**Hand-over after the visit: teaching quadcopter**

The customer makes Wi-Fi modules and development boards. It wants a small, open quadcopter that students aged 14 and over fly from a phone, program and repair. It expects to sell 10,000 a year.

**It must take the customer's own articles**
- ESP32-S2 radio module, 18 x 31 x 3.3 mm, soldered down. Its radio approval needs the 6.5 mm antenna end in free air.
- Lithium-polymer pack, 30 x 20 x 7 mm, 3.7 V, 300 mAh, 9 A at most, with a two-pin plug of 2 mm pitch.
- Sensor boards of up to 5 g, on two rows of eight 0.5 mm square pins, 2 mm pitch, rows 25.4 mm apart.

**Targets**
- The storage tray gives each craft 170 x 170 mm and 50 mm of height, ready to fly.
- No more than 50 g without a sensor board, since it flies among people.
- Five minutes' hover on one charge, without a sensor board.
- About 21 W at full throttle.
- It will drift into walls at 1 m/s. A flat wall must not reach the blades, and the craft should fly on.
- If the link drops, it may fall upright from 0.3 m onto a hard floor, and must fly again.
- Students change the pack and broken blades with their fingers. A soldering iron is acceptable for other repairs.
- Use is indoors and dry.

**Cost**
The aim is 20 dollars at the works, pack included. The customer would rather load its own lines than pay for large new tools.

**Shop and suppliers**
It has placement and soldering lines, test benches and a small workshop with printers and a mill. Its regular suppliers cover turned parts, cable sets, plastic and rubber mouldings, circuit boards, castings, stampings, bent sheet, springs, extrusions, foam and labels, and packaging.

The designer's answer:

## What four rotors must lift

With a 5 g sensor board on a 44 g craft, each rotor carries 49 / 4 = 12.3 g in a hover. Steering needs well over that in reserve. I aim for 22 g a rotor, or 1.8 times the hover load.

The other cases are a 0.3 m fall onto the feet and a 1 m/s knock on one corner. The knock carries ½ x 0.049 x 1² = 25 mJ.

## One board, or a board on a frame?

| Choice | Option | At the brief's limits | Result |
|---|---|---|---|
| Airframe | Circuit board with arms, 1.6 mm FR4 | Tracks run out to the motors; no frame mould | Taken |
| | Moulded nylon frame under a small board | At a tenth of the stiffness, arms need 1.6 x ∛10 = 3.4 mm and weigh a third more; eight leads of over 30 mm | Heavier, and a large tool |
| Propeller | 40 mm | Hover current rises as 1/diameter: 2.3 x 55/40 = 3.2 A, so 4.6 min | Misses five minutes |
| | 55 mm | 2.3 A, 6.3 min | Taken |
| | 65 mm | About 169.5 mm over the guards; torque at equal lift 1.0 x 65/55 = 1.2 mN m | No room to spare; over the motor's rating |
| Pack | Under the board | 7 mm of cell fills the place of a sensor board | Loses |
| | Over the radio | Leaves the underside free | Taken |

The cost aim settles the airframe. The customer's lines already handle circuit boards, and the legs and battery plate can come out of the same laminate.

## Where the rotors stand

The rotors stand on an 84 mm square, 59.4 mm from the centre. The board's middle is 45 x 45 mm with cut corners, 27.8 mm from the centre. The 27.5 mm blades therefore pass 4 mm outside it, and of the board only the arms lie in the wash.

The radio lies along the middle with its antenna end 6.6 mm beyond the board's front edge.

## Motor and propeller

All four axes are alike: a bought 7 x 20 mm coreless motor with the propeller pressed straight onto its 1 mm shaft.

- **Torque:** 0.74 mN m/A x 1.4 A = 1.0 mN m at full throttle, equal to the rating. Stall gives 2.9 mN m.
- **Speed:** I expect about 24,000 rpm and 22 g on a sagging cell, still to be tested.
- **Bearings:** two oil-filled bushes guide the shaft. A washer takes the lift, 0.22 N.
- **Blade stress:** at 30,000 rpm the tips run at 86 m/s. That gives ½ x 1140 x 86² = 4.2 MPa in an even blade and about 5 MPa at this one's narrower root, little for nylon.

Two rotors turn each way, so propellers come in two hands. The motors are identical; the board's tracks set the sense.

## Arms that carry current and landings

Each arm is two rails beside a tapering slot. The slot leaves 1.8 mm a rail near the root, 27.9 mm from the rotor axis. The section modulus there is 2 x 1.8 x 1.6² / 6 = 1.54 mm³.

- **Full lift:** 0.22 x 27.9 / 1.54 = 4 MPa.
- **Fall:** about 29 g of centre bears on the arms, or 0.029 x 9.81 x 0.3 / 4 = 0.021 J each. At about 2.3 N/mm an arm sees √(2 x 0.021 x 2300) = 10 N, and 180 MPa. Laminate bears over 340 MPa along its weave, but much less at 45° to it, which is how the arms lie in a panel cut square. So the margin isn't shown: bending tests on arms and drops must prove it, or the rails must be widened.

A flat leg plugs up through each arm, in line with it. Its shoulders meet the underside and its ears are soldered into plated slots. The motor stands on the leg's crossbar, so pressing on a propeller loads the leg. A rubber grommet grips the can, carries its lift into the arm and damps its sideways vibration.

## Keeping walls off the blades

Each guard is a 145° rim on two spokes, pressed onto the can. The rim's inside radius is 31.3 mm, so it clears the blade tips by 3.8 mm. Set square to the arms, the guards meet a flat wall from any side first.

## Holding the pack without a tool

The cell lies on a foam pad on the radio's shield and on two rubber rests behind it. A window plate presses it down, gripping the expansion pins with spring sockets. The foam pushes back with about 15.8 x 17 mm² x 20 kPa = 5 N. Sixteen contacts at about 0.5 N hold 8 N. The pins' tails reach 8 mm below the board for a sensor board.

## What each piece is made of

| Piece | Material | Process | What it asks of the shape |
|---|---|---|---|
| Frame board, legs, window plate | FR4, 1.6 mm | Etched, drilled, routed in panels | Flat; inside corners of 0.5 mm radius or more; break-off points |
| Propellers, guards, two hands each | PA6 | Injection moulded | Draft; blade tips 0.6 mm thick so that they fill |
| Grommets | Natural rubber | Compression moulded | Groove formed by a split middle plate |
| Battery pad | Foam | Die-cut | Even thickness |
| Battery rests | EPDM | Die-cut | Even thickness |
| Motors, headers, sockets, pack | – | Bought | – |

At this volume small moulds pay for the blades and guards. The laminate pieces need none.

## Current, leads and low voltage

The cell gives 5.6 A at full throttle. Inner planes take it to the arms, and a 1 mm track runs along each rail. Two short leads from each motor hang in slack loops, one each side of the leg, and are soldered under the arm, 12.6 mm inboard of the rotor axis. No wire runs on to the centre.

Each motor has a low-side transistor, whose gate is pulled low in reset. The radio's regulator runs from the cell through a fuse and a switch. Its path drops about 0.18 V, so firmware must hold the throttle back once the socket falls to 3.2 V.

## Assembly and repair

1. Solder the radio, battery socket and headers to the frame board, and the pin sockets to the window plate.
2. Push the legs up from below and solder their ears.
3. Snap in the grommets, press the motors down to the crossbars and solder the leads.
4. Press on the guards, then propellers of the matching hand.
5. Stick down the pad and rests, lay on the cell, and press the plate over the pins.

Propellers should come off with 13 to 25 N. The grommet must hold the motor harder than that. A new motor or leg needs the iron.

## Check against the brief

| Target | Verdict |
|---|---|
| 170 x 170 mm | Met: at most 84 + 2 x 34.2 = 152.4 mm, however the guards are turned |
| 50 mm high | Met: 42.3 mm, to the guards' lugs |
| 50 g | Met on the parts' estimate, 44 g; to be weighed |
| 5 g sensor board | Lift to be tested: 88 g expected for 49 g |
| Five minutes | To be tested: 80% of 300 mAh at 2.3 A gives 6.3 min |
| 21 W | Met at the cell's nominal voltage: 5.6 A x 3.7 V = 20.7 W |
| Radio, pack and pin interfaces | Radio and pins met as drawn. The pack's is missed: it plugs in, and 5.6 A is within its 9 A, but it overloads its connector. The antenna stands 6.6 mm clear for the 6.5 mm asked, and 0.1 mm is no more than routing and placing may take, so this is to be measured on the first boards, and the radio moved forward by whatever is lacking |
| Flat wall kept off the blades | Met at a gentle touch, even with a guard 45° off square: its rim's end still reaches 32.3 x cos 17.5° = 30.8 mm toward the wall, the blades 27.5 mm. Missed at 1 m/s by the sum for the spokes below: the rim may give by 7 mm, and its gap is 3.8 mm |
| Flies on after a 1 m/s knock | To be tested, and doubtful head-on |
| 0.3 m fall | To be tested |
| Pack and blades by hand | Layout met; forces to be tested |
| Indoors, dry | Met; nothing is sealed |
| Flown from a phone, programmed by students | Planned through the radio's Wi-Fi and a USB socket; the socket isn't in the model yet, and the firmware is to be tested |
| 10,000 a year | The processes suit 20,000 propellers and guards of each hand; the time to solder four legs and eight motor leads a craft is still to be worked out |
| 20 dollars | Not costed, and suppliers' prices are needed before release; the shared laminate and absence of a frame mould serve it |

There are four weak spots. The first two must be cured before release, and the model doesn't have either cure yet: it still shows the yielding guard spokes and the 2 A battery connector. The last two are open as well:
- **Guard spokes:** they yield at an estimated 7 N. Springing up to that force, they need 2 x 25 / 7 = 7 mm to stop 25 mJ, more than the 3.8 mm tip gap, so the can must tilt or the craft swing away. The guards must be changed to stop that energy within their gap without yielding. In 3.8 mm that takes 2 x 25 / 3.8 = 13 N, nearly twice what the spokes bear. A wider rim would add to the gap, and the tray leaves it (170 - 152.4) / 2 = 8.8 mm a side, but longer spokes yield sooner. So the spokes' section and the rim's radius have to be worked out together.
- **Battery connector:** it is rated 2 A and runs above that for the whole flight, at 2.3 A in a hover and 5.6 A at full throttle. A larger one would not take the customer's pack. But hot contacts beside a lithium cell can burn someone, so pack and board must both get a pair rated for at least 7 A, the value of the board's main fuse, and the customer has to agree to the new plug. The pair, and its place on the board, are still to be chosen.
- **Window plate:** it has only about 3 N in hand over the foam, so an inverted crash may lift it and free the cell. It needs tighter contacts, or a catch that fingers can open.
- **Low cell:** full throttle has to be given up, or the controller resets. The firmware must limit it and land the craft in time, and the lift then left for steering has to be measured.

design.py (build123d, millimetres) builds the pieces and their assembly, and ends with product, the parts list, where each made piece names the folder of its shop programs. Its other words: bodies: what moves as one, the first standing still; joins: how the copies of a body hold; joints: a tree, each at 0 in the pose drawn; after: joints that move first; holds_by: the pair that keeps a setting, or hand, or load; cables: drawn only; order: each copy with the way it comes from, and how far; show: about six seconds of the product at work; comes_out: pulls right out; yearly: how many are made in a year; spec: the ratings, loads, sizes and flows of such a product; turn: leaves its place by turning; drives: what moves each axis; tools: tool points with their payload; balances: it walks, flies, swims or balances. Part 1 of 2:

FILE: design.py
"""ESP32-S2 teaching quadcopter. One circuit board is airframe and flight controller; its nose, the antenna, points to -y."""
import functools
import math

from build123d import *


UP = (Align.CENTER, Align.CENTER, Align.MIN)
DOWN = (Align.CENTER, Align.CENTER, Align.MAX)
FRONT = (Align.MIN, Align.CENTER, Align.MIN)

# Layout
ROTOR_SQUARE = 84
ARM_LENGTH = ROTOR_SQUARE / math.sqrt(2)
ARM_ANGLES = (225, 135, 45, 315)  # rotors 1 to 4: front right, rear right, rear left, front left
SENSES = (1, -1, 1, -1)  # 1 is anticlockwise from above
BLADE_ANGLES = (47, 42, 136, 130)
GUARD_SETTINGS = (-13, 10, -42, 16)  # the guards are turned by hand on the cans; 0 is square to the arm
BOARD_T = 1.6  # one laminate for frame, legs and window plate
DECK_Z = 24  # top face of the frame board
ROUTER_R = 0.5  # inside corners of the boards
BITE_D, BITE_PITCH, BITE_COUNT = 0.5, 0.8, 4  # what is left of the break-off perforations

# Frame board
BODY = 45
DECK_HOLE_D, DECK_HOLE_AT = 2.5, (17.2, -2.3)  # unplated, one outside each pin row
ARM_ROOT_W, ARM_END_W = 8, 5.6
ARM_ROOT, ARM_TAPER_END = (BODY * math.sqrt(2) - ARM_ROOT_W) / 2, 49.5  # from the centre
ARM_SLOT_START, ARM_SLOT_W = 29.5, 4
ARM_TIP = 9.9  # beyond the rotor axis
RING_D = 12.8
RING_HOLE_D = 9
RING_GAP = 3.8  # each ring is open on its right, seen from the centre
LEG_SLOT_W = BOARD_T + 0.1  # its walls are plated, so that solder wicks in between them and the ear's pads
LEG_SLOT_FROM = 6.6  # to each side of the rotor axis
NOSE_BITE_X, RAIL_BITE_AT, RAIL_BITE_DEPTH = 11, 42.4, 0.15  # on the front edge, and on the two rails that face forward

LEG_W, LEG_FOOT_W, LEG_KNEE_Z = 14.8, 7.4, 10.6
LEG_FOOT_R, LEG_KNEE_R, LEG_WINDOW_R = 2.4, 5, 2.2
LEG_RIM = 1.2
LEG_SEAT_Z = 15.2  # the crossbar on which the motor stands
LEG_FORK_W = 9.6
LEG_SHOULDER_FROM = 6.25
LEG_BITE_Z = 16.8
EAR_FROM, EAR_TO, EAR_BELOW, EAR_ABOVE, EAR_R = 7.2, 9.8, 2.1, 2.3, 1.2
EAR_HOLE_D, EAR_HOLE_AT = 0.6, ((EAR_FROM + EAR_TO) / 2, DECK_Z + 1)  # plated: it ties the ear's two pads together

# Grommet
GROMMET_D, GROMMET_CROWN_D = 12.2, 8
GROMMET_LIP, GROMMET_DOME, GROMMET_DOME_R = 0.5, 1.9, 4.5
GROMMET_BORE, GROMMET_WAIST = 6.7, RING_HOLE_D + 0.2  # free sizes: can and ring squeeze the wall by a fifth
GROMMET_LEAD_IN = 0.3

# Coreless motor 7 x 20; z = 0 is the can's front face
CAN_D, CAN_L, CAN_EDGE_R = 7, 20, 0.4
CAN_WALL, CAN_FRONT = 0.35, 0.4
SHAFT_D, SHAFT_OUT, SHAFT_CHAMFER, NOSE_H = 1, 5, 0.1, 0.5
TUBE_D, TUBE_BORE, TUBE_END = 2.4, 2, -14.5
BUSH_L, BUSH_BORE = 1.5, 1.03
MAGNET_D, MAGNET_L = 4.9, 12.3
WASHER_D, WASHER_T = 2.2, 0.2
END_FLOAT = 0.05
DISC_TOP, DISC_T, DISC_HUB_D = TUBE_END - END_FLOAT - WASHER_T, 1.2, 1.6
CUP_D, CUP_BORE, CUP_L = 6, 5.2, 14.8
COMMUTATOR_D, COMMUTATOR_L, SEGMENTS, SEGMENT_GAP, RISER_W, RISER_T = 1.9, 2.6, 5, 0.15, 0.5, 0.2
CAP_T, CAP_HOLE_D, POST, POST_H, POST_AT = 1, 0.7, 0.9, 1.8, (2.1, 1.0)
BRUSH_T, BRUSH_H, BRUSH_L = 0.1, 0.8, 2.6
MOTOR_LEAD_D, MOTOR_LEAD_AT = 0.65, 1.6
MOTOR_LEADS = ((1, "white pvc"), (-1, "black pvc"))  # side of the arm and colour, alike on all four arms
MOTOR_PAD_AT = (46.8, 2)  # under the rails, along and across the arm
MOTOR_Z = LEG_SEAT_Z + CAN_L

# Nylon bores: three flats grip the motor, and the nylon gives into the room between them
BORE_ROOM = 0.2  # on the diameter
HUB_TIGHT = 0.03
COLLAR_TIGHT = 0.2  # the thin collar springs out of round by this much
LEAD_IN_ANGLE = 30

# Propeller; z = 0 is the hub's underside, and the anticlockwise hand is drawn
PROP_D = 55
HUB_D, HUB_H, HUB_EDGE_R, HUB_DRAFT = 3.8, 5.1, 0.35, 1
HUB_ABOVE_CAN = 1
HUB_BORE, HUB_LEAD_IN = SHAFT_D + BORE_ROOM, 0.2  # on the 1 mm motor shaft
GATE_RECESS_D, GATE_RECESS, GATE_PIP_D = 2.3, 0.35, 1
BLADE_Z = 2.2
BLADE_ROWS = (  # radius, width from above, rise from trailing to leading edge, thickness
    (0.9, 2.9, 2.3, 1.2), (3, 3.6, 2.4, 1.15), (6, 5.1, 2.4, 1.0), (10, 6.4, 2.3, 0.9), (14, 7.0, 2.1, 0.85), (18, 6.8, 1.8, 0.8),
    (21.5, 5.9, 1.5, 0.8), (24, 4.8, 1.15, 0.75), (25.8, 3.5, 0.8, 0.75), (26.9, 2.2, 0.5, 0.7), (PROP_D / 2, 0.9, 0.2, 0.6))
BLADE_CAMBER = 0.04  # of the width
# The tips are no thinner than nylon fills

# Guard; z = 0 is the can's front face, x points to the middle of the rim, and the anticlockwise hand is drawn
COLLAR_D, COLLAR_L, COLLAR_TOP, COLLAR_HOLE_D, COLLAR_EDGE_R, COLLAR_DRAFT = 8.6, 5.3, 0.8, 4.8, 0.3, 0.6
COLLAR_BORE, COLLAR_LEAD_IN = CAN_D + BORE_ROOM, 0.1  # on the 7 mm can
RIM_R, RIM_H, RIM_ARC = 31.3, 3.6, 145  # inside radius at the lower edge
RIM_T, RIM_RIDGE_T, RIM_LEAN = 1, 1.5, 3
LUG_AT, LUG_H, LUG_BASE_W, LUG_TOP_W, LUG_T, LUG_R = 6.5, 3.5, 11.4, 6.6, 0.75, 1
BUMPER_BASE_W, BUMPER_TOP_W, BUMPER_OUT, BUMPER_T = 19, 14, 1.4, 0.8
FOOT_ANGLES, FOOT_W, FOOT_H, FOOT_R, FOOT_BEVEL, FOOT_DRAFT = (45.5, -50), 4.8, 4, 2, 0.7, 3
SPOKE_ROOT, SPOKE_END = (2.7, 2.5), (2.3, 1.8)
SPOKE_SECTION = ((0.42, -0.42), (0.5, -0.08), (0.5, 0.08), (0.06, 0.58))  # shares of width and height: a flat underside, and a ridge on top
SPOKE_FLARE = 2.1  # more width, where it blends into the collar
SPOKE_ROOT_Z, SPOKE_END_Z = -4, -3.1
SPOKE_SWEEP = 14  # degrees by which the root leads the foot

# Radio module ESP32-S2-WROVER, to its maker's drawing; its origin is the middle of the antenna's end
MODULE_W, MODULE_L, MODULE_T, MODULE_H = 18, 31, 0.8, 3.3
MODULE_Y = -29.1
MODULE_PAD_PITCH, MODULE_PAD_FROM, MODULE_SIDE_PADS, MODULE_END_PADS = 1.5, 7.5, 16, 10
SHIELD_W, SHIELD_FROM, SHIELD_TO, SHIELD_NOTCH, SHIELD_T = 15.8, 6.5, 30.2, (5.7, 3.9), 0.2
MODULE_NOTCH_D = 0.55
COAX_AT, COAX_BASE, COAX_BASE_H, COAX_D, COAX_BORE, COAX_PIN_D, COAX_H = (-4, 8.3), 2.6, 0.35, 2, 1.5, 0.5, 1.25  # U.FL

# Expansion rows, 2 mm pitch
PIN_PITCH, PINS, PIN = 2, 8, 0.5
ROW_X, ROW_Y = 12.7, -4.5
PIN_HOLE_D, PLATED_HOLE_D = 1, 0.8  # in the window plate, in the frame board
SOCKET_W, SOCKET_L, SOCKET_H = 2.2, 16.4, 4.3
CONTACT, CONTACT_H, TAIL_OUT, TAIL_T = 0.9, 3.8, 1.4, 0.15
GRIP = 0.03  # by which a contact or a bar is tighter than its pin
BAR_W, BAR_H = 2, 4
PIN_L, PIN_TAIL = 25, 8  # the tails take a sensor board under the frame

# Battery 702030 and its JST PH connector
CELL_W, CELL_L, CELL_T, CELL_CORNER_R, CELL_EDGE_R, CELL_SEAM = 20, 30, 7, 1.8, 1, 0.3
CELL_FRONT_Y = -16.5
TAPE_W, TAPE_L = 18, 2.6
BATTERY_LEAD_D = 1.4
JACK_W, JACK_L, JACK_H, JACK_WALL, JACK_EAR, JACK_EAR_H = 7.9, 6, 5.5, 0.8, 1.6, 3.6  # S2B-PH-SM4-TB
JACK_SLOT_L, JACK_SLOT_W, JACK_SLOT_PITCH = 3.4, 0.6, 3.8
JACK_AT = (-21.8, 9.7)  # the middle of its mouth
PLUG_W, PLUG_T, PLUG_L, PLUG_NOSE_W, PLUG_NOSE_T, PLUG_NOSE_L = 5.8, 4.5, 6.85, 4.7, 3.4, 4.6  # PHR-2
PLUG_KEY, PLUG_LEAD_IN = 2, 0.3
PH_PITCH, PH_PIN, PH_AXIS_Z = 2, 0.5, 2.7
PH_PIN_FROM, PH_TAIL, PH_TAB_T, PH_PLAY, CRIMP, CRIMP_L = 1.2, 2.6, 0.25, 0.1, 1.5, 6.2
PLUG_AT, PLUG_WAY, PLUG_ACROSS = (-34.9, 24, 31.5), (0.25, -0.64, -0.73), (0.88, -0.17, 0.45)

# The battery's bed, self-adhesive underneath. The pad is non-slip polyurethane foam, drawn at its free thickness: at 20 kPa it presses
# the cell against the window plate with 5 N (the sixteen contacts hold 8 N) and grips it with 6.5 N, 75 times its weight.
PAD_W, PAD_L, PAD_T, PAD_SQUEEZE = SHIELD_W, 17, 1, 0.3  # on the shield
PAD_Y = MODULE_Y + SHIELD_TO + 0.5 - PAD_L / 2  # it covers the shield's rear edge
REST_W, REST_L, REST_AT = 4, 4.5, (7.6, 5.3)  # two rubber blocks on the board take the push of the plate's rear bar
REST_T = MODULE_H + PAD_T - PAD_SQUEEZE  # level with the squeezed pad
BED_CORNER_R = 1
CELL_Z = DECK_Z + REST_T

# Window plate; all four sides of its window lie on the cell's flat top
PLATE_W, PLATE_L, PLATE_R = 30.5, 24, 4.5
WINDOW_W, WINDOW_L, WINDOW_R = 17, 20.6, 1
PLATE_BITE_X = 9.3
PLATE_Z = CELL_Z + CELL_T

PIN_YS = [(n - (PINS - 1) / 2) * PIN_PITCH for n in range(PINS)]


def tan(degrees):
    return math.tan(math.radians(degrees))


def corners(sketch, *points):
    """The corners of a sketch that lie nearest to these points."""
    return [sketch.vertices().sort_by_distance((x, y, 0))[0] for x, y in points]


def both_sides(*points):
    return [(side * x, y) for x, y in points for side in (1, -1)]


def symmetric(*half):
    """The outline whose right half runs through these points."""
    return [*half, *[(-x, y) for x, y in reversed(half)]]


# ---------------------------------------------------------------- boards

def arm_outline():
    """One arm along x: two rails, the open ring for the grommet, and a slot to each side of the ring for the leg's ears."""
    tip, slot_centre = ARM_LENGTH + ARM_TIP, ARM_SLOT_START + ARM_SLOT_W / 2
    inner, outer = ARM_LENGTH - LEG_SLOT_FROM, ARM_LENGTH + LEG_SLOT_FROM
    neck = math.sqrt(RING_D**2 - ARM_END_W**2) / 2
    across = lambda *half: [*[(x, -w / 2) for x, w in half], *[(x, w / 2) for x, w in reversed(half)]]
    with BuildSketch() as arm:
        Polygon(*across((0, ARM_ROOT_W), (ARM_ROOT, ARM_ROOT_W), (ARM_TAPER_END, ARM_END_W), (tip, ARM_END_W)), align=None)
        with Locations((ARM_LENGTH, 0)):
            Circle(RING_D / 2)
            Circle(RING_HOLE_D / 2, mode=Mode.SUBTRACT)
            Rectangle(RING_GAP, RING_D, align=(Align.CENTER, Align.MAX), mode=Mode.SUBTRACT)
        Polygon(*across((ARM_SLOT_START, ARM_SLOT_W), (slot_centre, ARM_SLOT_W), (ARM_TAPER_END, LEG_SLOT_W), (inner, LEG_SLOT_W)), align=None, mode=Mode.SUBTRACT)
        Polygon(*across((outer, LEG_SLOT_W), (tip, LEG_SLOT_W)), align=None, mode=Mode.SUBTRACT)
        fillet(corners(arm, *across((ARM_SLOT_START, ARM_SLOT_W))), 3 * ROUTER_R)
        fillet(corners(arm, *across((inner, LEG_SLOT_W), (outer, LEG_SLOT_W))), ROUTER_R)
        fillet(corners(arm, *across((ARM_LENGTH - neck, ARM_END_W), (ARM_LENGTH + neck, ARM_END_W))), 2 * ROUTER_R)
    return arm.sketch


def frame_outline():
    arm = arm_outline()
    pit = BODY / 2 - ARM_ROOT_W / math.sqrt(2)
    taper = (ARM_ROOT_W - ARM_END_W) / 2 / (ARM_TAPER_END - ARM_ROOT)
    bite_out = ARM_ROOT_W / 2 - taper * (RAIL_BITE_AT - ARM_ROOT) + BITE_D / 2 - RAIL_BITE_DEPTH
    rail_bites = [Rot(0, 0, angle) * Location((RAIL_BITE_AT, side * bite_out), -side * math.degrees(math.atan(taper))) for angle, side in ((ARM_ANGLES[0], 1), (ARM_ANGLES[3], -1))]
    with BuildSketch() as frame:
        Polygon(*symmetric((pit, -BODY / 2), (BODY / 2, -pit), (BODY / 2, pit), (pit, BODY / 2)), align=None)
        for angle in ARM_ANGLES:
            add(arm, rotation=angle)
        fillet(corners(frame, *both_sides((pit, BODY / 2), (pit, -BODY / 2), (BODY / 2, pit), (BODY / 2, -pit))), 2 * ROUTER_R)
        with Locations(*both_sides((NOSE_BITE_X, -BODY / 2)), *rail_bites), GridLocations(BITE_PITCH, 0, BITE_COUNT, 1):
            Circle(BITE_D / 2, mode=Mode.SUBTRACT)
    return frame.sketch


def make_frame_board():
    outline = frame_outline()
    with BuildPart() as board:
        extrude(outline, BOARD_T)
        with Locations((0, ROW_Y, BOARD_T)), GridLocations(2 * ROW_X, PIN_PITCH, 2, PINS):
            Hole(PLATED_HOLE_D / 2)
        with Locations((0, 0, BOARD_T)), Locations(*both_sides(DECK_HOLE_AT)):
            Hole(DECK_HOLE_D / 2)
    return board.part


def leg_outline():
    """x along the arm, y up from the floor."""
    under = DECK_Z - BOARD_T
    ear_low, ear_top = under - EAR_BELOW, DECK_Z + EAR_ABOVE
    flare_z, bar_z = under - EAR_BELOW, LEG_SEAT_Z - LEG_RIM
    slope = (LEG_W - LEG_FOOT_W) / 2 / LEG_KNEE_Z
    inset = LEG_RIM * math.hypot(1, slope)
    window = [(LEG_FOOT_W / 2 + slope * LEG_RIM - inset, LEG_RIM), (LEG_W / 2 - LEG_RIM, LEG_KNEE_Z + (inset - LEG_RIM) / slope), (LEG_W / 2 - LEG_RIM, bar_z)]
    foot, knee, armpit, ear_heel = (LEG_FOOT_W / 2, 0), (LEG_W / 2, LEG_KNEE_Z), (LEG_W / 2, ear_low), (EAR_TO, ear_low)
    ear_tips = (EAR_TO, ear_top), (EAR_FROM, ear_top)
    shoulder, flare, seat = (EAR_FROM, under), (LEG_SHOULDER_FROM, under - 2 * GROMMET_LIP), (LEG_FORK_W / 2, LEG_SEAT_Z)
    with BuildSketch() as leg:
        Polygon(*symmetric(foot, knee, armpit, ear_heel, *ear_tips, shoulder, (LEG_SHOULDER_FROM, under), flare, (LEG_FORK_W / 2, flare_z), seat), align=None)
        Polygon(*symmetric(*window), align=None, mode=Mode.SUBTRACT)
        fillet(corners(leg, *both_sides(foot)), LEG_FOOT_R)
        fillet(corners(leg, *both_sides(knee)), LEG_KNEE_R)
        fillet(corners(leg, *both_sides(window[0])), LEG_FOOT_R - LEG_RIM)
        fillet(corners(leg, *both_sides(window[1], window[2])), LEG_WINDOW_R)
        fillet(corners(leg, *both_sides(armpit, shoulder, flare)), ROUTER_R)
        fillet(corners(leg, *both_sides(seat)), 2 * ROUTER_R)
        fillet(corners(leg, *both_sides(*ear_tips)), EAR_R)  # the ears' round tips lead them into the slots
        with Locations((LEG_W / 2, LEG_BITE_Z)), GridLocations(0, BITE_PITCH, 1, BITE_COUNT):
            Circle(BITE_D / 2, mode=Mode.SUBTRACT)
    return leg.sketch


def make_leg():
    outline = leg_outline()
    with BuildPart() as leg:
        extrude(outline, BOARD_T)
        with Locations((0, 0, BOARD_T)), Locations(*both_sides(EAR_HOLE_AT)):
            Hole(EAR_HOLE_D / 2)
    return leg.part


def plate_outline():
    with BuildSketch() as plate:
        RectangleRounded(PLATE_W, PLATE_L, PLATE_R)
        RectangleRounded(WINDOW_W, WINDOW_L, WINDOW_R, mode=Mode.SUBTRACT)
        with Locations(*both_sides((PLATE_BITE_X, -PLATE_L / 2))), GridLocations(BITE_PITCH, 0, BITE_COUNT, 1):
            Circle(BITE_D / 2, mode=Mode.SUBTRACT)
    return plate.sketch


def make_window_plate():
    outline = plate_outline()
    with BuildPart() as plate:
        extrude(outline, BOARD_T)
        with Locations((0, 0, BOARD_T)), GridLocations(2 * ROW_X, PIN_PITCH, 2, PINS):
            Hole(PIN_HOLE_D / 2)
    return plate.part


# ---------------------------------------------------------------- the battery's bed

def die_cut_block(width, length, thickness):
    with BuildPart() as block:
        with BuildSketch():
            RectangleRounded(width, length, BED_CORNER_R)
        extrude(amount=thickness)
    return block.part


def make_battery_pad():
    return die_cut_block(PAD_W, PAD_L, PAD_T)


def make_battery_rest():
    return die_cut_block(REST_W, REST_L, REST_T)


# ---------------------------------------------------------------- mouldings

def make_grommet():
    """z = 0 is the middle of the groove."""
    groove, bore, top = BOARD_T / 2, GROMMET_BORE / 2, BOARD_T / 2 + GROMMET_DOME
    with BuildPart() as grommet:
        with BuildSketch(Plane.XZ):
            with BuildLine():
                lip = Polyline((bore, 0), (GROMMET_WAIST / 2, 0), (GROMMET_WAIST / 2, groove), (GROMMET_D / 2, groove), (GROMMET_D / 2, groove + GROMMET_LIP))
                dome = RadiusArc(lip @ 1, (GROMMET_CROWN_D / 2, top), -GROMMET_DOME_R)
                Polyline(dome @ 1, (bore + GROMMET_LEAD_IN, top), (bore, top - GROMMET_LEAD_IN), (bore, 0))
            make_face()
            mirror(about=Plane.XZ)
        revolve(axis=Axis.Z)
    return grommet.part


def gripping_bore(shaft_d, tight, lead_in, mouth_z, depth, end_r):
    """The room for a pressed-in shaft: a blind bore with three flats, and a cone at its mouth."""
    grip, mouth = (shaft_d - tight) / 2, (shaft_d + BORE_ROOM) / 2 + lead_in
    with BuildPart() as bore:
        with BuildSketch(Plane.XY.offset(mouth_z)):
            Circle((shaft_d + BORE_ROOM) / 2)
            RegularPolygon(grip, 3, major_radius=False, mode=Mode.INTERSECT)
        extrude(amount=depth)
        fillet(bore.faces().sort_by(Axis.Z)[-1].edges(), end_r)
        with Locations((0, 0, mouth_z)):
            Cone(mouth, grip - lead_in, (mouth - grip + lead_in) / tan(LEAD_IN_ANGLE), align=UP)
    return bore.part


def blade_section(radius, width, rise, thickness):
    """A cambered aerofoil across the blade, thickest toward its leading edge at +y."""
    points = []
    for step in range(16):
        along, up = math.sin(step * math.pi / 8), math.cos(step * math.pi / 8)
        camber = BLADE_CAMBER * width * (1 - along**2)
        points.append((radius, along * width / 2, BLADE_Z + along * rise / 2 + camber + up * (1 + 0.15 * along) * thickness / 2))
    return Face(Wire(Edge.make_spline(points, periodic=True, parameters=list(range(17)))))


@functools.cache
def make_propeller_ccw():
    sections = [blade_section(*row) for row in BLADE_ROWS]
    bore = gripping_bore(SHAFT_D, HUB_TIGHT, HUB_LEAD_IN, 0, SHAFT_OUT - HUB_ABOVE_CAN, SHAFT_CHAMFER)
    with BuildPart() as propeller:
        with BuildSketch(Plane.XZ) as hub:
            shoulder = (HUB_D / 2 - (HUB_H - BLADE_Z) * tan(HUB_DRAFT), HUB_H)
            Polygon((0, 0), (HUB_D / 2 - BLADE_Z * tan(HUB_DRAFT), 0), (HUB_D / 2, BLADE_Z), shoulder, (0, HUB_H), align=None)
            fillet(corners(hub, shoulder), HUB_EDGE_R)
        revolve(axis=Axis.Z)
        blade = loft(sections)
        add(blade, rotation=(0, 0, 180))
        add(bore, mode=Mode.SUBTRACT)
        with BuildSketch(Plane.XZ):  # the recess round the gate
            Polygon((GATE_PIP_D / 2, HUB_H), (GATE_PIP_D / 2 + 0.1, HUB_H - GATE_RECESS), (GATE_RECESS_D / 2 - 0.1, HUB_H - GATE_RECESS), (GATE_RECESS_D / 2, HUB_H), align=None)
        revolve(axis=Axis.Z, mode=Mode.SUBTRACT)
    return propeller.part


def make_propeller_cw():
    other_hand = make_propeller_ccw()
    with BuildPart() as propeller:
        mirror(other_hand, about=Plane.XZ)
    return propeller.part


def rim_inside(z):
    """The radius of the guard's inner face, one cone from the feet to the lug."""
    return RIM_R + z * tan(RIM_LEAN)


def spoke_z(radius):
    return SPOKE_ROOT_Z + (SPOKE_END_Z - SPOKE_ROOT_Z) * (radius - COLLAR_D / 2) / (RIM_R - COLLAR_D / 2)


def spoke_section(angle, share):
    """The spoke's section at that share of its way from collar to foot."""
    start, end = COLLAR_BORE / 2 - 1, rim_inside(SPOKE_END_Z) + RIM_T / 2
    radius = start + (end - start) * share
    place = Rot(0, 0, angle + SPOKE_SWEEP * (1 - share)) * Plane((radius, 0, spoke_z(radius)), x_dir=(0, 1, 0), z_dir=(1, 0, 0)).location
    wide, high = (root + (tip - root) * share for root, tip in zip(SPOKE_ROOT, SPOKE_END))
    wide += SPOKE_FLARE * (1 - share) ** 10
    with BuildSketch() as section:
        Polygon(*symmetric(*[(across * wide, up * high) for across, up in SPOKE_SECTION]), align=None)
    return place * section.face()


def rim_tab(section, outline, angle):
    """A piece of the ring of this section, cut to an outline that is seen from the rotor axis."""
    with BuildPart() as tab:
        with BuildSketch(Plane.XZ.rotated((0, 0, angle - 30))):
            Polygon(*section, align=None)
        revolve(axis=Axis.Z, revolution_arc=60)
        with BuildSketch(Plane.YZ.rotated((0, 0, angle))):
            add(outline)
        extrude(amount=2 * RIM_R, mode=Mode.INTERSECT)
    return tab.part


def guard_lug():
    top = RIM_H + LUG_H
    with BuildSketch() as outline:
        Polygon(*symmetric((LUG_BASE_W / 2, RIM_H), (LUG_TOP_W / 2, top)), align=None)
        fillet(outline.vertices().group_by(Axis.Y)[-1], LUG_R)
    return rim_tab([(rim_inside(RIM_H), RIM_H), (rim_inside(RIM_H) + RIM_T, RIM_H), (rim_inside(top) + LUG_T, top), (rim_inside(top), top)], outline.sketch, LUG_AT)


def guard_foot(angle):
    with BuildSketch() as outline:
        Polygon(*symmetric((FOOT_W / 4, -FOOT_H), (FOOT_W / 2 - FOOT_H * tan(FOOT_DRAFT), FOOT_BEVEL - FOOT_H), (FOOT_W / 2, 0), (FOOT_W, 0), (FOOT_W, RIM_H)), align=None)
        fillet(corners(outline, *both_sides((FOOT_W / 2, 0))), FOOT_R)
    return rim_tab([(rim_inside(z) + t, z) for z, t in ((-FOOT_H, 0), (-FOOT_H, RIM_T), (0, RIM_T), (0, 0))], outline.sketch, angle)


def guard_bumper():
    ridge, root = RIM_R + RIM_RIDGE_T, RIM_R + RIM_T / 2
    base, nose = (math.sqrt(r**2 - w**2 / 4) for r, w in ((ridge, BUMPER_BASE_W), (ridge + BUMPER_OUT, BUMPER_TOP_W)))
    with BuildPart() as bumper:
        with BuildSketch(Plane.XY.offset(RIM_H / 2 - BUMPER_T / 2).rotated((0, 0, LUG_AT))):
            with BuildLine():
                edge = RadiusArc((nose, -BUMPER_TOP_W / 2), (nose, BUMPER_TOP_W / 2), -ridge - BUMPER_OUT)
                Polyline(edge @ 1, (base, BUMPER_BASE_W / 2), (0, 0), (base, -BUMPER_BASE_W / 2), edge @ 0)
            make_face()
            Circle(root, mode=Mode.SUBTRACT)
        extrude(amount=BUMPER_T)
    return bumper.part


@functools.cache
def make_guard_ccw():
    tabs = [guard_lug(), guard_bumper(), *[guard_foot(angle) for angle in FOOT_ANGLES]]
    spokes = [[spoke_section(angle, step / 10) for step in range(11)] for angle in FOOT_ANGLES]
    bore = gripping_bore(CAN_D, COLLAR_TIGHT, COLLAR_LEAD_IN, -COLLAR_L, COLLAR_L, COLLAR_EDGE_R)  # stops on the can's front face
    with BuildPart() as guard:
        with BuildSketch(Plane.XZ.rotated((0, 0, -RIM_ARC / 2))):  # rim, with a ridge round its outside
            Polygon((RIM_R, 0), (RIM_R + RIM_T, 0), (RIM_R + RIM_RIDGE_T, RIM_H / 2), (rim_inside(RIM_H) + RIM_T, RIM_H), (rim_inside(RIM_H), RIM_H), align=None)
        revolve(axis=Axis.Z, revolution_arc=RIM_ARC)
        add(tabs)
        for sections in spokes:
            loft(sections)
        with BuildSketch(Plane.XZ) as collar:
            shoulder = (COLLAR_D / 2 - (COLLAR_TOP - SPOKE_ROOT_Z) * tan(COLLAR_DRAFT), COLLAR_TOP)
            Polygon((0, -COLLAR_L), (COLLAR_D / 2 - (COLLAR_L + SPOKE_ROOT_Z) * tan(COLLAR_DRAFT), -COLLAR_L), (COLLAR_D / 2, SPOKE_ROOT_Z), shoulder, (0, COLLAR_TOP), align=None)
            fillet(corners(collar, shoulder), COLLAR_EDGE_R)
        revolve(axis=Axis.Z)
        add(bore, mode=Mode.SUBTRACT)
        Cone(COLLAR_HOLE_D / 2, COLLAR_HOLE_D / 2 + COLLAR_TOP * tan(RIM_LEAN), COLLAR_TOP, align=UP, mode=Mode.SUBTRACT)
    return guard.part


def make_guard_cw():
    other_hand = make_guard_ccw()
    with BuildPart() as guard:
        mirror(other_hand, about=Plane.XZ)
    return guard.part


# ---------------------------------------------------------------- the bought motor

def sleeve(outside, bore, top, length):
    with BuildPart() as part:
        with BuildSketch(Plane.XY.offset(top)):
            Circle(outside / 2)
            Circle(bore / 2, mode=Mode.SUBTRACT)
        extrude(amount=-length)
    return part.part


def make_motor_can():
    with BuildPart() as can:
        Cylinder(CAN_D / 2, CAN_L, align=DOWN)
        fillet(can.edges().group_by(Axis.Z)[-1], CAN_EDGE_R)
        with Locations((0, 0, -CAN_FRONT)):
            Cylinder(CAN_D / 2 - CAN_WALL, CAN_L, align=DOWN, mode=Mode.SUBTRACT)
        Hole(TUBE_D / 2)
    return can.part


def make_motor_bearing_tube():
    return sleeve(TUBE_D, TUBE_BORE, NOSE_H, NOSE_H - TUBE_END)


def make_motor_bush():
    return sleeve(TUBE_BORE, BUSH_BORE, 0, BUSH_L)


def make_motor_magnet():
    return sleeve(MAGNET_D, TUBE_D, TUBE_END + MAGNET_L, MAGNET_L)


def make_motor_end_cap():
    with BuildPart() as cap:
        with Locations((0, 0, -CAN_L)):
            Cylinder(CAN_D / 2 - CAN_WALL, CAP_T, align=UP)
        with Locations((0, 0, CAP_T - CAN_L)), PolarLocations(0, 2):
            with Locations(POST_AT):  # a post for each brush
                Box(POST, POST, POST_H, align=UP)
            with Locations((0, MOTOR_LEAD_AT)):
                Hole(CAP_HOLE_D / 2)
    return cap.part


def make_motor_brushes():
    """Two leaves that lie on the commutator from opposite sides."""
    with BuildPart() as brushes:
        with Locations((0, 0, CAP_T - CAN_L + POST_H - BRUSH_H)), PolarLocations(0, 2):
            with Locations((POST_AT[0] - POST / 2, COMMUTATOR_D / 2)):
                Box(BRUSH_L, BRUSH_T, BRUSH_H, align=(Align.MAX, Align.MIN, Align.MIN))
    return brushes.part


def make_motor_shaft():
    with BuildPart() as shaft:
        with Locations((0, 0, SHAFT_OUT)):
            Cylinder(SHAFT_D / 2, SHAFT_OUT + CAN_L - CAP_T - END_FLOAT, align=DOWN)
        chamfer(shaft.edges().filter_by(GeomType.CIRCLE), SHAFT_CHAMFER)
    return shaft.part


def make_motor_thrust_washer():
    return sleeve(WASHER_D, SHAFT_D, DISC_TOP + WASHER_T, WASHER_T)


def make_motor_rotor_disc():
    with BuildPart() as disc:
        with Locations((0, 0, DISC_TOP)):
            Cylinder(CUP_BORE / 2, DISC_T, align=DOWN)
            Cylinder(DISC_HUB_D / 2, DISC_T + COMMUTATOR_L, align=DOWN)
            Hole(SHAFT_D / 2)
    return disc.part


def make_motor_winding():
    return sleeve(CUP_D, CUP_BORE, DISC_TOP - DISC_T + CUP_L, CUP_L)


def make_motor_commutator():
    """Five segments, each with a riser to its tap on the winding."""
    with BuildPart() as commutator:
        with Locations((0, 0, DISC_TOP - DISC_T)):
            Cylinder(COMMUTATOR_D / 2, COMMUTATOR_L, align=DOWN)
            with PolarLocations(0, SEGMENTS):
                Box((CUP_D + CUP_BORE) / 4, RISER_W, RISER_T, align=(Align.MIN, Align.CENTER, Align.MAX))
            with PolarLocations(0, SEGMENTS, 180 / SEGMENTS):
                Box(COMMUTATOR_D, SEGMENT_GAP, COMMUTATOR_L, align=(Align.MIN, Align.CENTER, Align.MAX), mode=Mode.SUBTRACT)
            Hole(DISC_HUB_D / 2)
    return commutator.part


# ---------------------------------------------------------------- bought electrical parts

def make_radio_module():
    sides = [(side * MODULE_W / 2, MODULE_PAD_FROM + n * MODULE_PAD_PITCH) for side in (1, -1) for n in range(MODULE_SIDE_PADS)]
    with BuildPart() as module:
        with BuildSketch():
            Rectangle(MODULE_W, MODULE_L, align=(Align.CENTER, Align.MIN))
            with Locations(*sides):  # castellated pads
                Circle(MODULE_NOTCH_D / 2, mode=Mode.SUBTRACT)
            with Locations((0, MODULE_L)), GridLocations(MODULE_PAD_PITCH, 0, MODULE_END_PADS, 1):
                Circle(MODULE_NOTCH_D / 2, mode=Mode.SUBTRACT)
        extrude(amount=MODULE_T)
    return module.part


def make_radio_shield():
    with BuildPart() as shield:
        with BuildSketch(Plane.XY.offset(MODULE_T)):
            with Locations((-SHIELD_W / 2, SHIELD_FROM)):
                Rectangle(SHIELD_W, SHIELD_TO - SHIELD_FROM, align=Align.MIN)
                Rectangle(*SHIELD_NOTCH, align=Align.MIN, mode=Mode.SUBTRACT)
        extrude(amount=MODULE_H - MODULE_T)
        offset(amount=-SHIELD_T, openings=shield.faces().sort_by(Axis.Z)[0], kind=Kind.INTERSECTION)
        chamfer(shield.faces().sort_by(Axis.Z)[-1].edges(), SHIELD_T)
    return shield.part


def make_radio_coax_socket():
    """The U.FL socket in the shield's notch."""
    with BuildPart() as socket:
        with Locations((*COAX_AT, MODULE_T)):
            Cylinder(COAX_D / 2, COAX_H, align=UP)
            Cylinder(COAX_BORE / 2, COAX_H, align=UP, mode=Mode.SUBTRACT)
            Cylinder(COAX_PIN_D / 2, COAX_H, align=UP)
            Box(COAX_BASE, COAX_BASE, COAX_BASE_H, align=UP)
    return socket.part


def make_socket_contacts():
    """Eight contacts that a pin passes right through; their solder tails point left and right in turn."""
    with BuildPart() as contacts:
        for n, y in enumerate(PIN_YS):
            with Locations(Location((0, y, 0), (0, 0, 180 * n))):
                Box(CONTACT, CONTACT, CONTACT_H, align=UP)
                Box(TAIL_OUT, PIN, TAIL_T, align=FRONT)
                Box(PIN - GRIP, PIN - GRIP, SOCKET_H, align=UP, mode=Mode.SUBTRACT)
    return contacts.part


def make_socket_strip():
    with BuildPart() as strip:
        with Locations((0, 0, TAIL_T)):
            Box(SOCKET_W, SOCKET_L, SOCKET_H - TAIL_T, align=UP)
        with GridLocations(0, PIN_PITCH, 1, PINS):
            Box(CONTACT - GRIP, CONTACT - GRIP, SOCKET_H, align=UP, mode=Mode.SUBTRACT)
    return strip.part


def make_header_pins():
    """z = 0 is the bar's underside, which stands on the frame board."""
    with BuildPart() as pins:
        with Locations((0, 0, -BOARD_T - PIN_TAIL)), GridLocations(0, PIN_PITCH, 1, PINS):
            Box(PIN, PIN, PIN_L, align=UP)
        chamfer(pins.edges().group_by(Axis.Z)[-1], PIN / 4)
    return pins.part


def make_header_bar():
    with BuildPart() as bar:
        Box(BAR_W, PINS * PIN_PITCH, BAR_H, align=UP)
        with GridLocations(0, PIN_PITCH, 1, PINS):
            Box(PIN - GRIP, PIN - GRIP, BAR_H, align=UP, mode=Mode.SUBTRACT)
    return bar.part


def make_battery_socket_pins():
    """Two contact pins with their tails, and the two solder tabs that hold the housing down."""
    with BuildPart() as pins:
        with GridLocations(0, PH_PITCH, 1, 2):
            with Locations((PH_PIN_FROM, 0, PH_AXIS_Z - PH_PIN / 2)):
                Box(JACK_L - PH_PIN_FROM + PH_PIN, PH_PIN, PH_PIN, align=FRONT)
            with Locations((JACK_L, 0, 0)):
                Box(PH_PIN, PH_PIN, PH_AXIS_Z, align=FRONT)
                Box(PH_TAIL, PH_PIN, PH_PIN, align=FRONT)
        with Locations((PH_PIN, 0, 0)), GridLocations(0, JACK_W - JACK_WALL, 1, 2):
            Box(PH_TAIL, PH_TAB_T, JACK_EAR_H, align=FRONT)
    return pins.part


def make_battery_socket():
    """JST PH side entry; the mouth is at x = 0 and takes the plug from -x."""
    with BuildPart() as socket:
        Box(JACK_L, JACK_W, JACK_H, align=FRONT)
        with Locations((JACK_L, 0, 0)), GridLocations(0, JACK_W - JACK_WALL, 1, 2):
            Box(JACK_EAR, JACK_WALL, JACK_EAR_H, align=FRONT)
        with Locations((0, 0, JACK_EAR_H)), GridLocations(0, JACK_W, 1, 2):  # steps over the solder tabs
            Box(JACK_SLOT_L, 2 * JACK_WALL, JACK_H, align=FRONT, mode=Mode.SUBTRACT)
        with Locations((0, 0, PH_AXIS_Z - (PLUG_NOSE_T + PH_PLAY) / 2)):  # the mouth, and the way for the plug's key
            Box(PLUG_NOSE_L, PLUG_NOSE_W + PH_PLAY, PLUG_NOSE_T + PH_PLAY, align=FRONT, mode=Mode.SUBTRACT)
            Box(PLUG_KEY + PH_PLAY, PLUG_KEY + PH_PLAY, (PLUG_NOSE_T + PLUG_T) / 2 + PH_PLAY, align=FRONT, mode=Mode.SUBTRACT)
        with Locations((JACK_L - JACK_SLOT_L, 0, JACK_H - JACK_SLOT_W)), GridLocations(0, JACK_SLOT_PITCH, 1, 2):
            Box(JACK_SLOT_L, JACK_SLOT_W, JACK_SLOT_W, align=FRONT, mode=Mode.SUBTRACT)
        with Locations((0, 0, PH_AXIS_Z - (PH_PIN - GRIP) / 2)), GridLocations(0, PH_PITCH, 1, 2):
            Box(JACK_L, PH_PIN - GRIP, PH_PIN - GRIP, align=FRONT, mode=Mode.SUBTRACT)
        with Locations((PH_PIN, 0, 0)), GridLocations(0, JACK_W - JACK_WALL, 1, 2):
            Box(PH_TAIL, PH_TAB_T - GRIP, JACK_EAR_H, align=FRONT, mode=Mode.SUBTRACT)
    return socket.part


def make_battery_plug():
    """JST PH; the leads enter at z = 0, and the nose points to +z."""
    back = PLUG_L - PLUG_NOSE_L
    with BuildPart() as plug:
        Box(PLUG_W, PLUG_T, back, align=UP)
        Box(PLUG_NOSE_W, PLUG_NOSE_T, PLUG_L, align=UP)
        chamfer(plug.edges().group_by(Axis.Z)[-1], PLUG_LEAD_IN)
        with Locations((0, PLUG_NOSE_T / 2, 0)):  # key
            Box(PLUG_KEY, PLUG_T - PLUG_NOSE_T, back + PLUG_KEY, align=UP)
        with GridLocations(PH_PITCH, 0, 2, 1):
            Box(CRIMP - GRIP, CRIMP - GRIP, CRIMP_L, align=UP, mode=Mode.SUBTRACT)
            Box(PH_PIN + PH_PLAY, PH_PIN + PH_PLAY, PLUG_L, align=UP, mode=Mode.SUBTRACT)
    return plug.part


def make_battery_plug_contacts():
    with BuildPart() as contacts:
        with GridLocations(PH_PITCH, 0, 2, 1):
            Box(CRIMP, CRIMP, CRIMP_L, align=UP)
            Box(PH_PIN, PH_PIN, CRIMP_L, align=UP, mode=Mode.SUBTRACT)
    return contacts.part


def pouch():
    """The battery's outside; z = 0 is its underside and y = 0 its taped end."""
    with BuildPart() as body:
        with BuildSketch():
            RectangleRounded(CELL_W, CELL_L, CELL_CORNER_R, align=(Align.CENTER, Align.MIN))
        extrude(amount=CELL_T)
        fillet(body.edges().filter_by(Plane.XY), CELL_EDGE_R)
    return body.part


def make_battery_tape():
    """The pouch's folded foot under its tape; tabs and protection strip lie at the other end, by the leads."""
    body = pouch()
    with BuildPart() as tape:
        add(body)
        Box(TAPE_W, TAPE_L, CELL_T, align=(Align.CENTER, Align.MIN, Align.MIN), mode=Mode.INTERSECT)
    return tape.part


def make_battery_cell():
    body = pouch()
    with BuildPart() as cell:
        add(body)
        Box(TAPE_W, TAPE_L, CELL_T, align=(Align.CENTER, Align.MIN, Align.MIN), mode=Mode.SUBTRACT)
        with Locations((0, CELL_L / 2, CELL_T / 2)), GridLocations(CELL_W, 0, 2, 1):  # edges of the folded seams
            Box(CELL_SEAM, CELL_L - 2 * TAPE_L, CELL_SEAM, mode=Mode.SUBTRACT)
    return cell.part


# ---------------------------------------------------------------- places

ARMS = [Rot(0, 0, angle) * Pos(ARM_LENGTH, 0, 0) for angle in ARM_ANGLES]
MOTORS = [arm * Pos(0, 0, MOTOR_Z) for arm in ARMS]
GUARDS = [motor * Rot(0, 0, setting) for motor, setting in zip(MOTORS, GUARD_SETTINGS)]
PROPELLERS = [motor * Location((0, 0, HUB_ABOVE_CAN), (0, 0, blade - arm)) for motor, blade, arm in zip(MOTORS, BLADE_ANGLES, ARM_ANGLES)]
MODULE = Pos(0, MODULE_Y, DECK_Z)
ROWS = [Pos(side * ROW_X, ROW_Y, 0) for side in (-1, 1)]
SOCKETS = [row * Pos(0, 0, PLATE_Z) * Rot(0, 180, 0) for row in ROWS]
HEADERS = [row * Pos(0, 0, DECK_Z) for row in ROWS]
JACK = Pos(*JACK_AT, DECK_Z)
BATTERY = Pos(0, CELL_FRONT_Y, CELL_Z)
PLUG = Plane(PLUG_AT, x_dir=Vector(PLUG_WAY).cross(Vector(PLUG_ACROSS)).cross(Vector(PLUG_WAY)), z_dir=PLUG_WAY).location
PLUG_HOME = Plane(JACK.position + Vector(PLUG_NOSE_L - PLUG_L, 0, PH_AXIS_Z), x_dir=(0, 1, 0), z_dir=(1, 0, 0)).location


def plugging_in():
    """The hand swings the plug into line with its socket, then pushes it home along x: the swing's centre, axis and angle, and the push."""
    move = PLUG_HOME * PLUG.inverse()
    turn = move.wrapped.Transformation().GetRotation()
    about, angle = Vector(turn.X(), turn.Y(), turn.Z()).normalized() * math.copysign(1, turn.W()), 2 * math.acos(abs(turn.W()))
    push = about.dot(PLUG_HOME.position - PLUG.position) / about.X
    chord = PLUG_HOME.position - Vector(push, 0, 0) - PLUG.position
    return PLUG.position + chord / 2 + about.cross(chord) / (2 * math.tan(angle / 2)), about, math.degrees(angle), push

SWING_AT, SWING_ABOUT, SWING, PUSH = plugging_in()

if __name__ == "__main__":
    leg, grommet = make_leg(), make_grommet()
    guard_ccw, guard_cw, propeller_ccw, propeller_cw = make_guard_ccw(), make_guard_cw(), make_propeller_ccw(), make_propeller_cw()
    can, tube, bush, magnet = make_motor_can(), make_motor_bearing_tube(), make_motor_bush(), make_motor_magnet()
    cap, brushes, shaft, washer = make_motor_end_cap(), make_motor_brushes(), make_motor_shaft(), make_motor_thrust_washer()
    disc, winding, commutator = make_motor_rotor_disc(), make_motor_winding(), make_motor_commutator()
    strip, contacts, bar, pins = make_socket_strip(), make_socket_contacts(), make_header_bar(), make_header_pins()
    rest = make_battery_rest()
    assembly = Compound(children=[
        Pos(0, 0, DECK_Z - BOARD_T) * make_frame_board(),  # Frame board-1
        *[arm * Location((0, BOARD_T / 2, 0), (90, 0, 0)) * leg for arm in ARMS],  # Leg
        *[arm * Pos(0, 0, DECK_Z - BOARD_T / 2) * grommet for arm in ARMS],  # Grommet
        *[motor * can for motor in MOTORS],  # Motor can
        *[motor * tube for motor in MOTORS],  # Motor bearing tube
        *[motor * Pos(0, 0, z) * bush for z in (NOSE_H, TUBE_END + BUSH_L) for motor in MOTORS],  # Motor bush
        *[motor * magnet for motor in MOTORS],  # Motor magnet
        *[motor * cap for motor in MOTORS],  # Motor end cap
        *[motor * brushes for motor in MOTORS],  # Motor brushes
        *[motor * shaft for motor in MOTORS],  # Motor shaft
        *[motor * washer for motor in MOTORS],  # Motor thrust washer
        *[motor * disc for motor in MOTORS],  # Motor rotor disc
        *[motor * winding for motor in MOTORS],  # Motor winding
        *[motor * commutator for motor in MOTORS],  # Motor commutator
        *[place * guard_ccw for place in GUARDS[0::2]],  # Guard CCW
        *[place * guard_cw for place in GUARDS[1::2]],  # Guard CW
        *[place * propeller_ccw for place in PROPELLERS[0::2]],  # Propeller CCW
        *[place * propeller_cw for place in PROPELLERS[1::2]],  # Propeller CW
        MODULE * make_radio_module(),  # Radio module-1
        MODULE * make_radio_shield(),  # Radio shield-1
        MODULE * make_radio_coax_socket(),  # Radio coax socket-1
        JACK * make_battery_socket(),  # Battery socket-1
        JACK * make_battery_socket_pins(),  # Battery socket pins-1
        *[place * strip for place in SOCKETS],  # Socket strip
        *[place * contacts for place in SOCKETS],  # Socket contacts
        *[place * bar for place in HEADERS],  # Header bar
        *[place * pins for place in HEADERS],  # Header pins
        Pos(0, PAD_Y, DECK_Z + MODULE_H) * make_battery_pad(),  # Battery pad-1
        *[Pos(x, y, DECK_Z) * rest for x, y in both_sides(REST_AT)],  # Battery rest
        BATTERY * make_battery_cell(),  # Battery cell-1
        BATTERY * make_battery_tape(),  # Battery tape-1
        PLUG * make_battery_plug(),  # Battery plug-1
        PLUG * make_battery_plug_contacts(),  # Battery plug contacts-1
        Pos(0, ROW_Y, PLATE_Z) * make_window_plate(),  # Window plate-1
    ])

# ---------------------------------------------------------------- product

MOTOR = "720 coreless brushed DC motor, 7 x 20 mm, 1 mm shaft, 3.7 V, 1.4 A, 48000 rpm unloaded, for both senses: anticlockwise on the shaft with the white lead positive"
RADIO = "Wi-Fi module ESP32-S2-WROVER, 3.3 V, 0.3 A"
JST_SOCKET = "battery socket JST PH S2B-PH-SM4-TB, 2 ways, side entry"
JST_PLUG = "battery plug JST PH PHR-2, crimped to the leads"
PIN_SOCKET = "pin socket, female 1x8, 2 mm pitch, 4.3 mm high, pass-through, surface mount"
PIN_HEADER = "long pin header 1x8, 2 mm pitch, 25 mm pins, 4 mm high body"
PACK = "lithium polymer pouch cell 702030, 3.7 V, 300 mAh, 30C, with protection strip, clear sleeve and leads"

ROTORS = range(1, 5)
PROPELLER_COPIES = ("Propeller CCW-1", "Propeller CW-1", "Propeller CCW-2", "Propeller CW-2")
GUARD_COPIES = ("Guard CCW-1", "Guard CW-1", "Guard CCW-2", "Guard CW-2")
BED = ("Battery pad-1", "Battery rest-1", "Battery rest-2")
ABOVE, BELOW = [0, 0, 1], [0, 0, -1]


def stator(n):
    return [*[f"Motor {part}-{n}" for part in ("can", "bearing tube", "bush", "magnet", "end cap", "brushes")], f"Motor bush-{n + 4}"]


def armature(n):
    return [f"Motor {part}-{n}" for part in ("shaft", "thrust washer", "rotor disc", "winding", "commutator")]


def on(place, point, way, body="frame"):
    """A cable's point and direction, given in the coordinates of that place."""
    return [body, list((place * Pos(point)).position), list((Rot(place.orientation) * Pos(way)).position)]


def motor_lead(arm, side, finish):
    """From the end cap, in a slack loop beside the leg's crossbar, and up beside the can to the pad under that side's rail."""
    along, across = MOTOR_PAD_AT
    under = DECK_Z - BOARD_T - MOTOR_LEAD_D / 2
    return {"d": MOTOR_LEAD_D, "finish": finish, "through": [
        on(arm, (0, side * MOTOR_LEAD_AT, LEG_SEAT_Z), (0, 0, -1)),
        on(arm, (-1.9, side * 2.6, LEG_SEAT_Z - 2.4), (-1, 0.4 * side, 0)),
        on(arm, (-3.9, side * 3, LEG_SEAT_Z + 0.4), (-0.1, 0, 1)),
        on(arm, (-6.2, side * 2.5, under - 2.2), (-1, -0.1 * side, 0.8)),
        on(arm, (along - ARM_LENGTH, side * across, under), (-1, 0, 0))]}


def battery_lead(side, start, crown, finish):
    """From the cell's rear left corner in a loop to the plug."""
    return {"d": BATTERY_LEAD_D, "finish": finish, "through": [
        on(BATTERY, start, (-1, 1, 0)),
        on(Location(), crown, (-1, 0.3, 0)),
        on(PLUG, (side * PH_PITCH / 2, 0, 0), (0, 0, 1), "plug")]}


ROUTED_EDGE = "#8f8060 plastic"  # bare laminate

product = {
    "name": "ESP32-S2 open-source mini quadcopter",
    "yearly": 10000,
    "pieces": {
        "Frame board": {"folder": "frame_board", "material": "FR4", "finish": "black mask", "inside": ROUTED_EDGE},
        "Leg": {"folder": "leg", "material": "FR4", "finish": "black mask", "inside": ROUTED_EDGE},
        "Window plate": {"folder": "window_plate", "material": "FR4", "finish": "black mask", "inside": ROUTED_EDGE},
        "Grommet": {"folder": "grommet", "material": "rubber NR", "finish": "black rubber"},
        "Battery pad": {"folder": "battery_pad", "material": "foam", "finish": "black foam"},
        "Battery rest": {"folder": "battery_rest", "material": "rubber EPDM", "finish": "black rubber"},
        "Guard CCW": {"folder": "guard_ccw", "material": "PA6", "finish": "#26262a plastic"},
        "Guard CW": {"folder": "guard_cw", "material": "PA6", "finish": "#26262a plastic"},
        "Propeller CCW": {"folder": "propeller_ccw", "material": "PA6", "finish": "black plastic"},
        "Propeller CW": {"folder": "propeller_cw", "material": "PA6", "finish": "black plastic"},
        "Motor can": {"bought": MOTOR, "material": "steel, nickel plated", "finish": "nickel", "grams": 1.25},
        "Motor bearing tube": {"bought": MOTOR, "material": "brass", "finish": "brass", "grams": 0.17},
        "Motor bush": {"bought": MOTOR, "material": "sintered bronze, oil-filled", "finish": "bronze", "grams": 0.025},
        "Motor magnet": {"bought": MOTOR, "material": "NdFeB", "finish": "steel", "grams": 1.32},
        "Motor end cap": {"bought": MOTOR, "material": "PBT", "finish": "white plastic", "grams": 0.05},
        "Motor brushes": {"bought": MOTOR, "material": "silver-palladium clad bronze", "finish": "silver", "grams": 0.004},
        "Motor shaft": {"bought": MOTOR, "material": "hardened stainless steel", "finish": "steel", "grams": 0.15},
        "Motor thrust washer": {"bought": MOTOR, "material": "PET", "finish": "white plastic", "grams": 0.001},
        "Motor rotor disc": {"bought": MOTOR, "material": "PBT", "finish": "black plastic", "grams": 0.04},
        "Motor winding": {"bought": MOTOR, "material": "enamelled copper wire", "finish": "copper", "grams": 0.53},
        "Motor commutator": {"bought": MOTOR, "material": "silver-clad copper", "finish": "copper", "grams": 0.025},
        "Radio module": {"bought": RADIO, "material": "laminate with chips", "finish": "#2b2b2b paint", "grams": 2.2},
        "Radio shield": {"bought": RADIO, "material": "nickel silver", "finish": "nickel", "grams": 0.95},
        "Radio coax socket": {"bought": RADIO, "material": "plated bronze", "finish": "gold", "grams": 0.02},
        "Battery socket": {"bought": JST_SOCKET, "material": "PA6T", "finish": "#eadfc6 plastic", "grams": 0.25},
        "Battery socket pins": {"bought": JST_SOCKET, "material": "brass, tinned", "finish": "tin", "grams": 0.04},
        "Socket strip": {"bought": PIN_SOCKET, "material": "PA6T", "finish": "black plastic", "grams": 0.16},
        "Socket contacts": {"bought": PIN_SOCKET, "material": "phosphor bronze, gold flash", "finish": "gold", "grams": 0.08},
        "Header bar": {"bought": PIN_HEADER, "material": "PA6T", "finish": "black plastic", "grams": 0.16},
        "Header pins": {"bought": PIN_HEADER, "material": "brass, tinned", "finish": "tin", "grams": 0.42},
        "Battery cell": {"bought": PACK, "material": "foil pouch, lithium polymer", "finish": "#e6e6ea plastic", "grams": 8},
        "Battery tape": {"bought": PACK, "material": "foot of the pouch under polyimide tape", "finish": "#ecd11e plastic", "grams": 0.6},
        "Battery plug": {"bought": JST_PLUG, "material": "PA66", "finish": "white plastic", "grams": 0.1},
        "Battery plug contacts": {"bought": JST_PLUG, "material": "phosphor bronze, tinned", "finish": "tin", "grams": 0.06},
    },
    "bodies": {"frame": ["Frame board-1"], "plug": ["Battery plug-1", "Battery plug contacts-1"], **{f"rotor {n}": [*armature(n), propeller] for n, propeller in zip(ROTORS, PROPELLER_COPIES)}},
    "joins": [
        ["Radio module-1", "Frame board-1", "solder"],
        ["Radio shield-1", "Radio module-1", "solder"],
        ["Radio coax socket-1", "Radio module-1", "solder"],
        ["Battery socket pins-1", "Frame board-1", "solder"],
        ["Battery socket pins-1", "Battery socket-1", "press"],
        ["Battery plug contacts-1", "Battery plug-1", "press"],  # a lance latches each contact
        *[[f"Socket contacts-{n}", f"Socket strip-{n}", "press"] for n in (1, 2)],
        *[[f"Header pins-{n}", f"Header bar-{n}", "press"] for n in (1, 2)],
        *[[f"Header pins-{n}", "Frame board-1", "solder"] for n in (1, 2)],
        *[[f"Socket contacts-{n}", "Window plate-1", "solder"] for n in (1, 2)],
        *[[f"Header pins-{n}", f"Socket contacts-{n}", "press"] for n in (1, 2)],  # spring contacts that slide on the pins by hand
        *[[f"Leg-{n}", "Frame board-1", "solder"] for n in ROTORS],
        *[[f"Grommet-{n}", "Frame board-1", "snap"] for n in ROTORS],
        *[[f"Motor can-{n}", f"Grommet-{n}", "press"] for n in ROTORS],
        *[[guard, f"Motor can-{n}", "press"] for n, guard in zip(ROTORS, GUARD_COPIES)],  # a firm hand can turn it, or pull it off
        *[[propeller, f"Motor shaft-{n}", "press"] for n, propeller in zip(ROTORS, PROPELLER_COPIES)],
        ["Battery pad-1", "Radio shield-1", "glue"],
        *[[f"Battery rest-{n}", "Frame board-1", "glue"] for n in (1, 2)],
        *[["Battery cell-1", bed, "rests"] for bed in BED],  # the window plate presses it into the pad, down to the rests
        ["Battery tape-1", "Battery cell-1", "glue"],
    ],
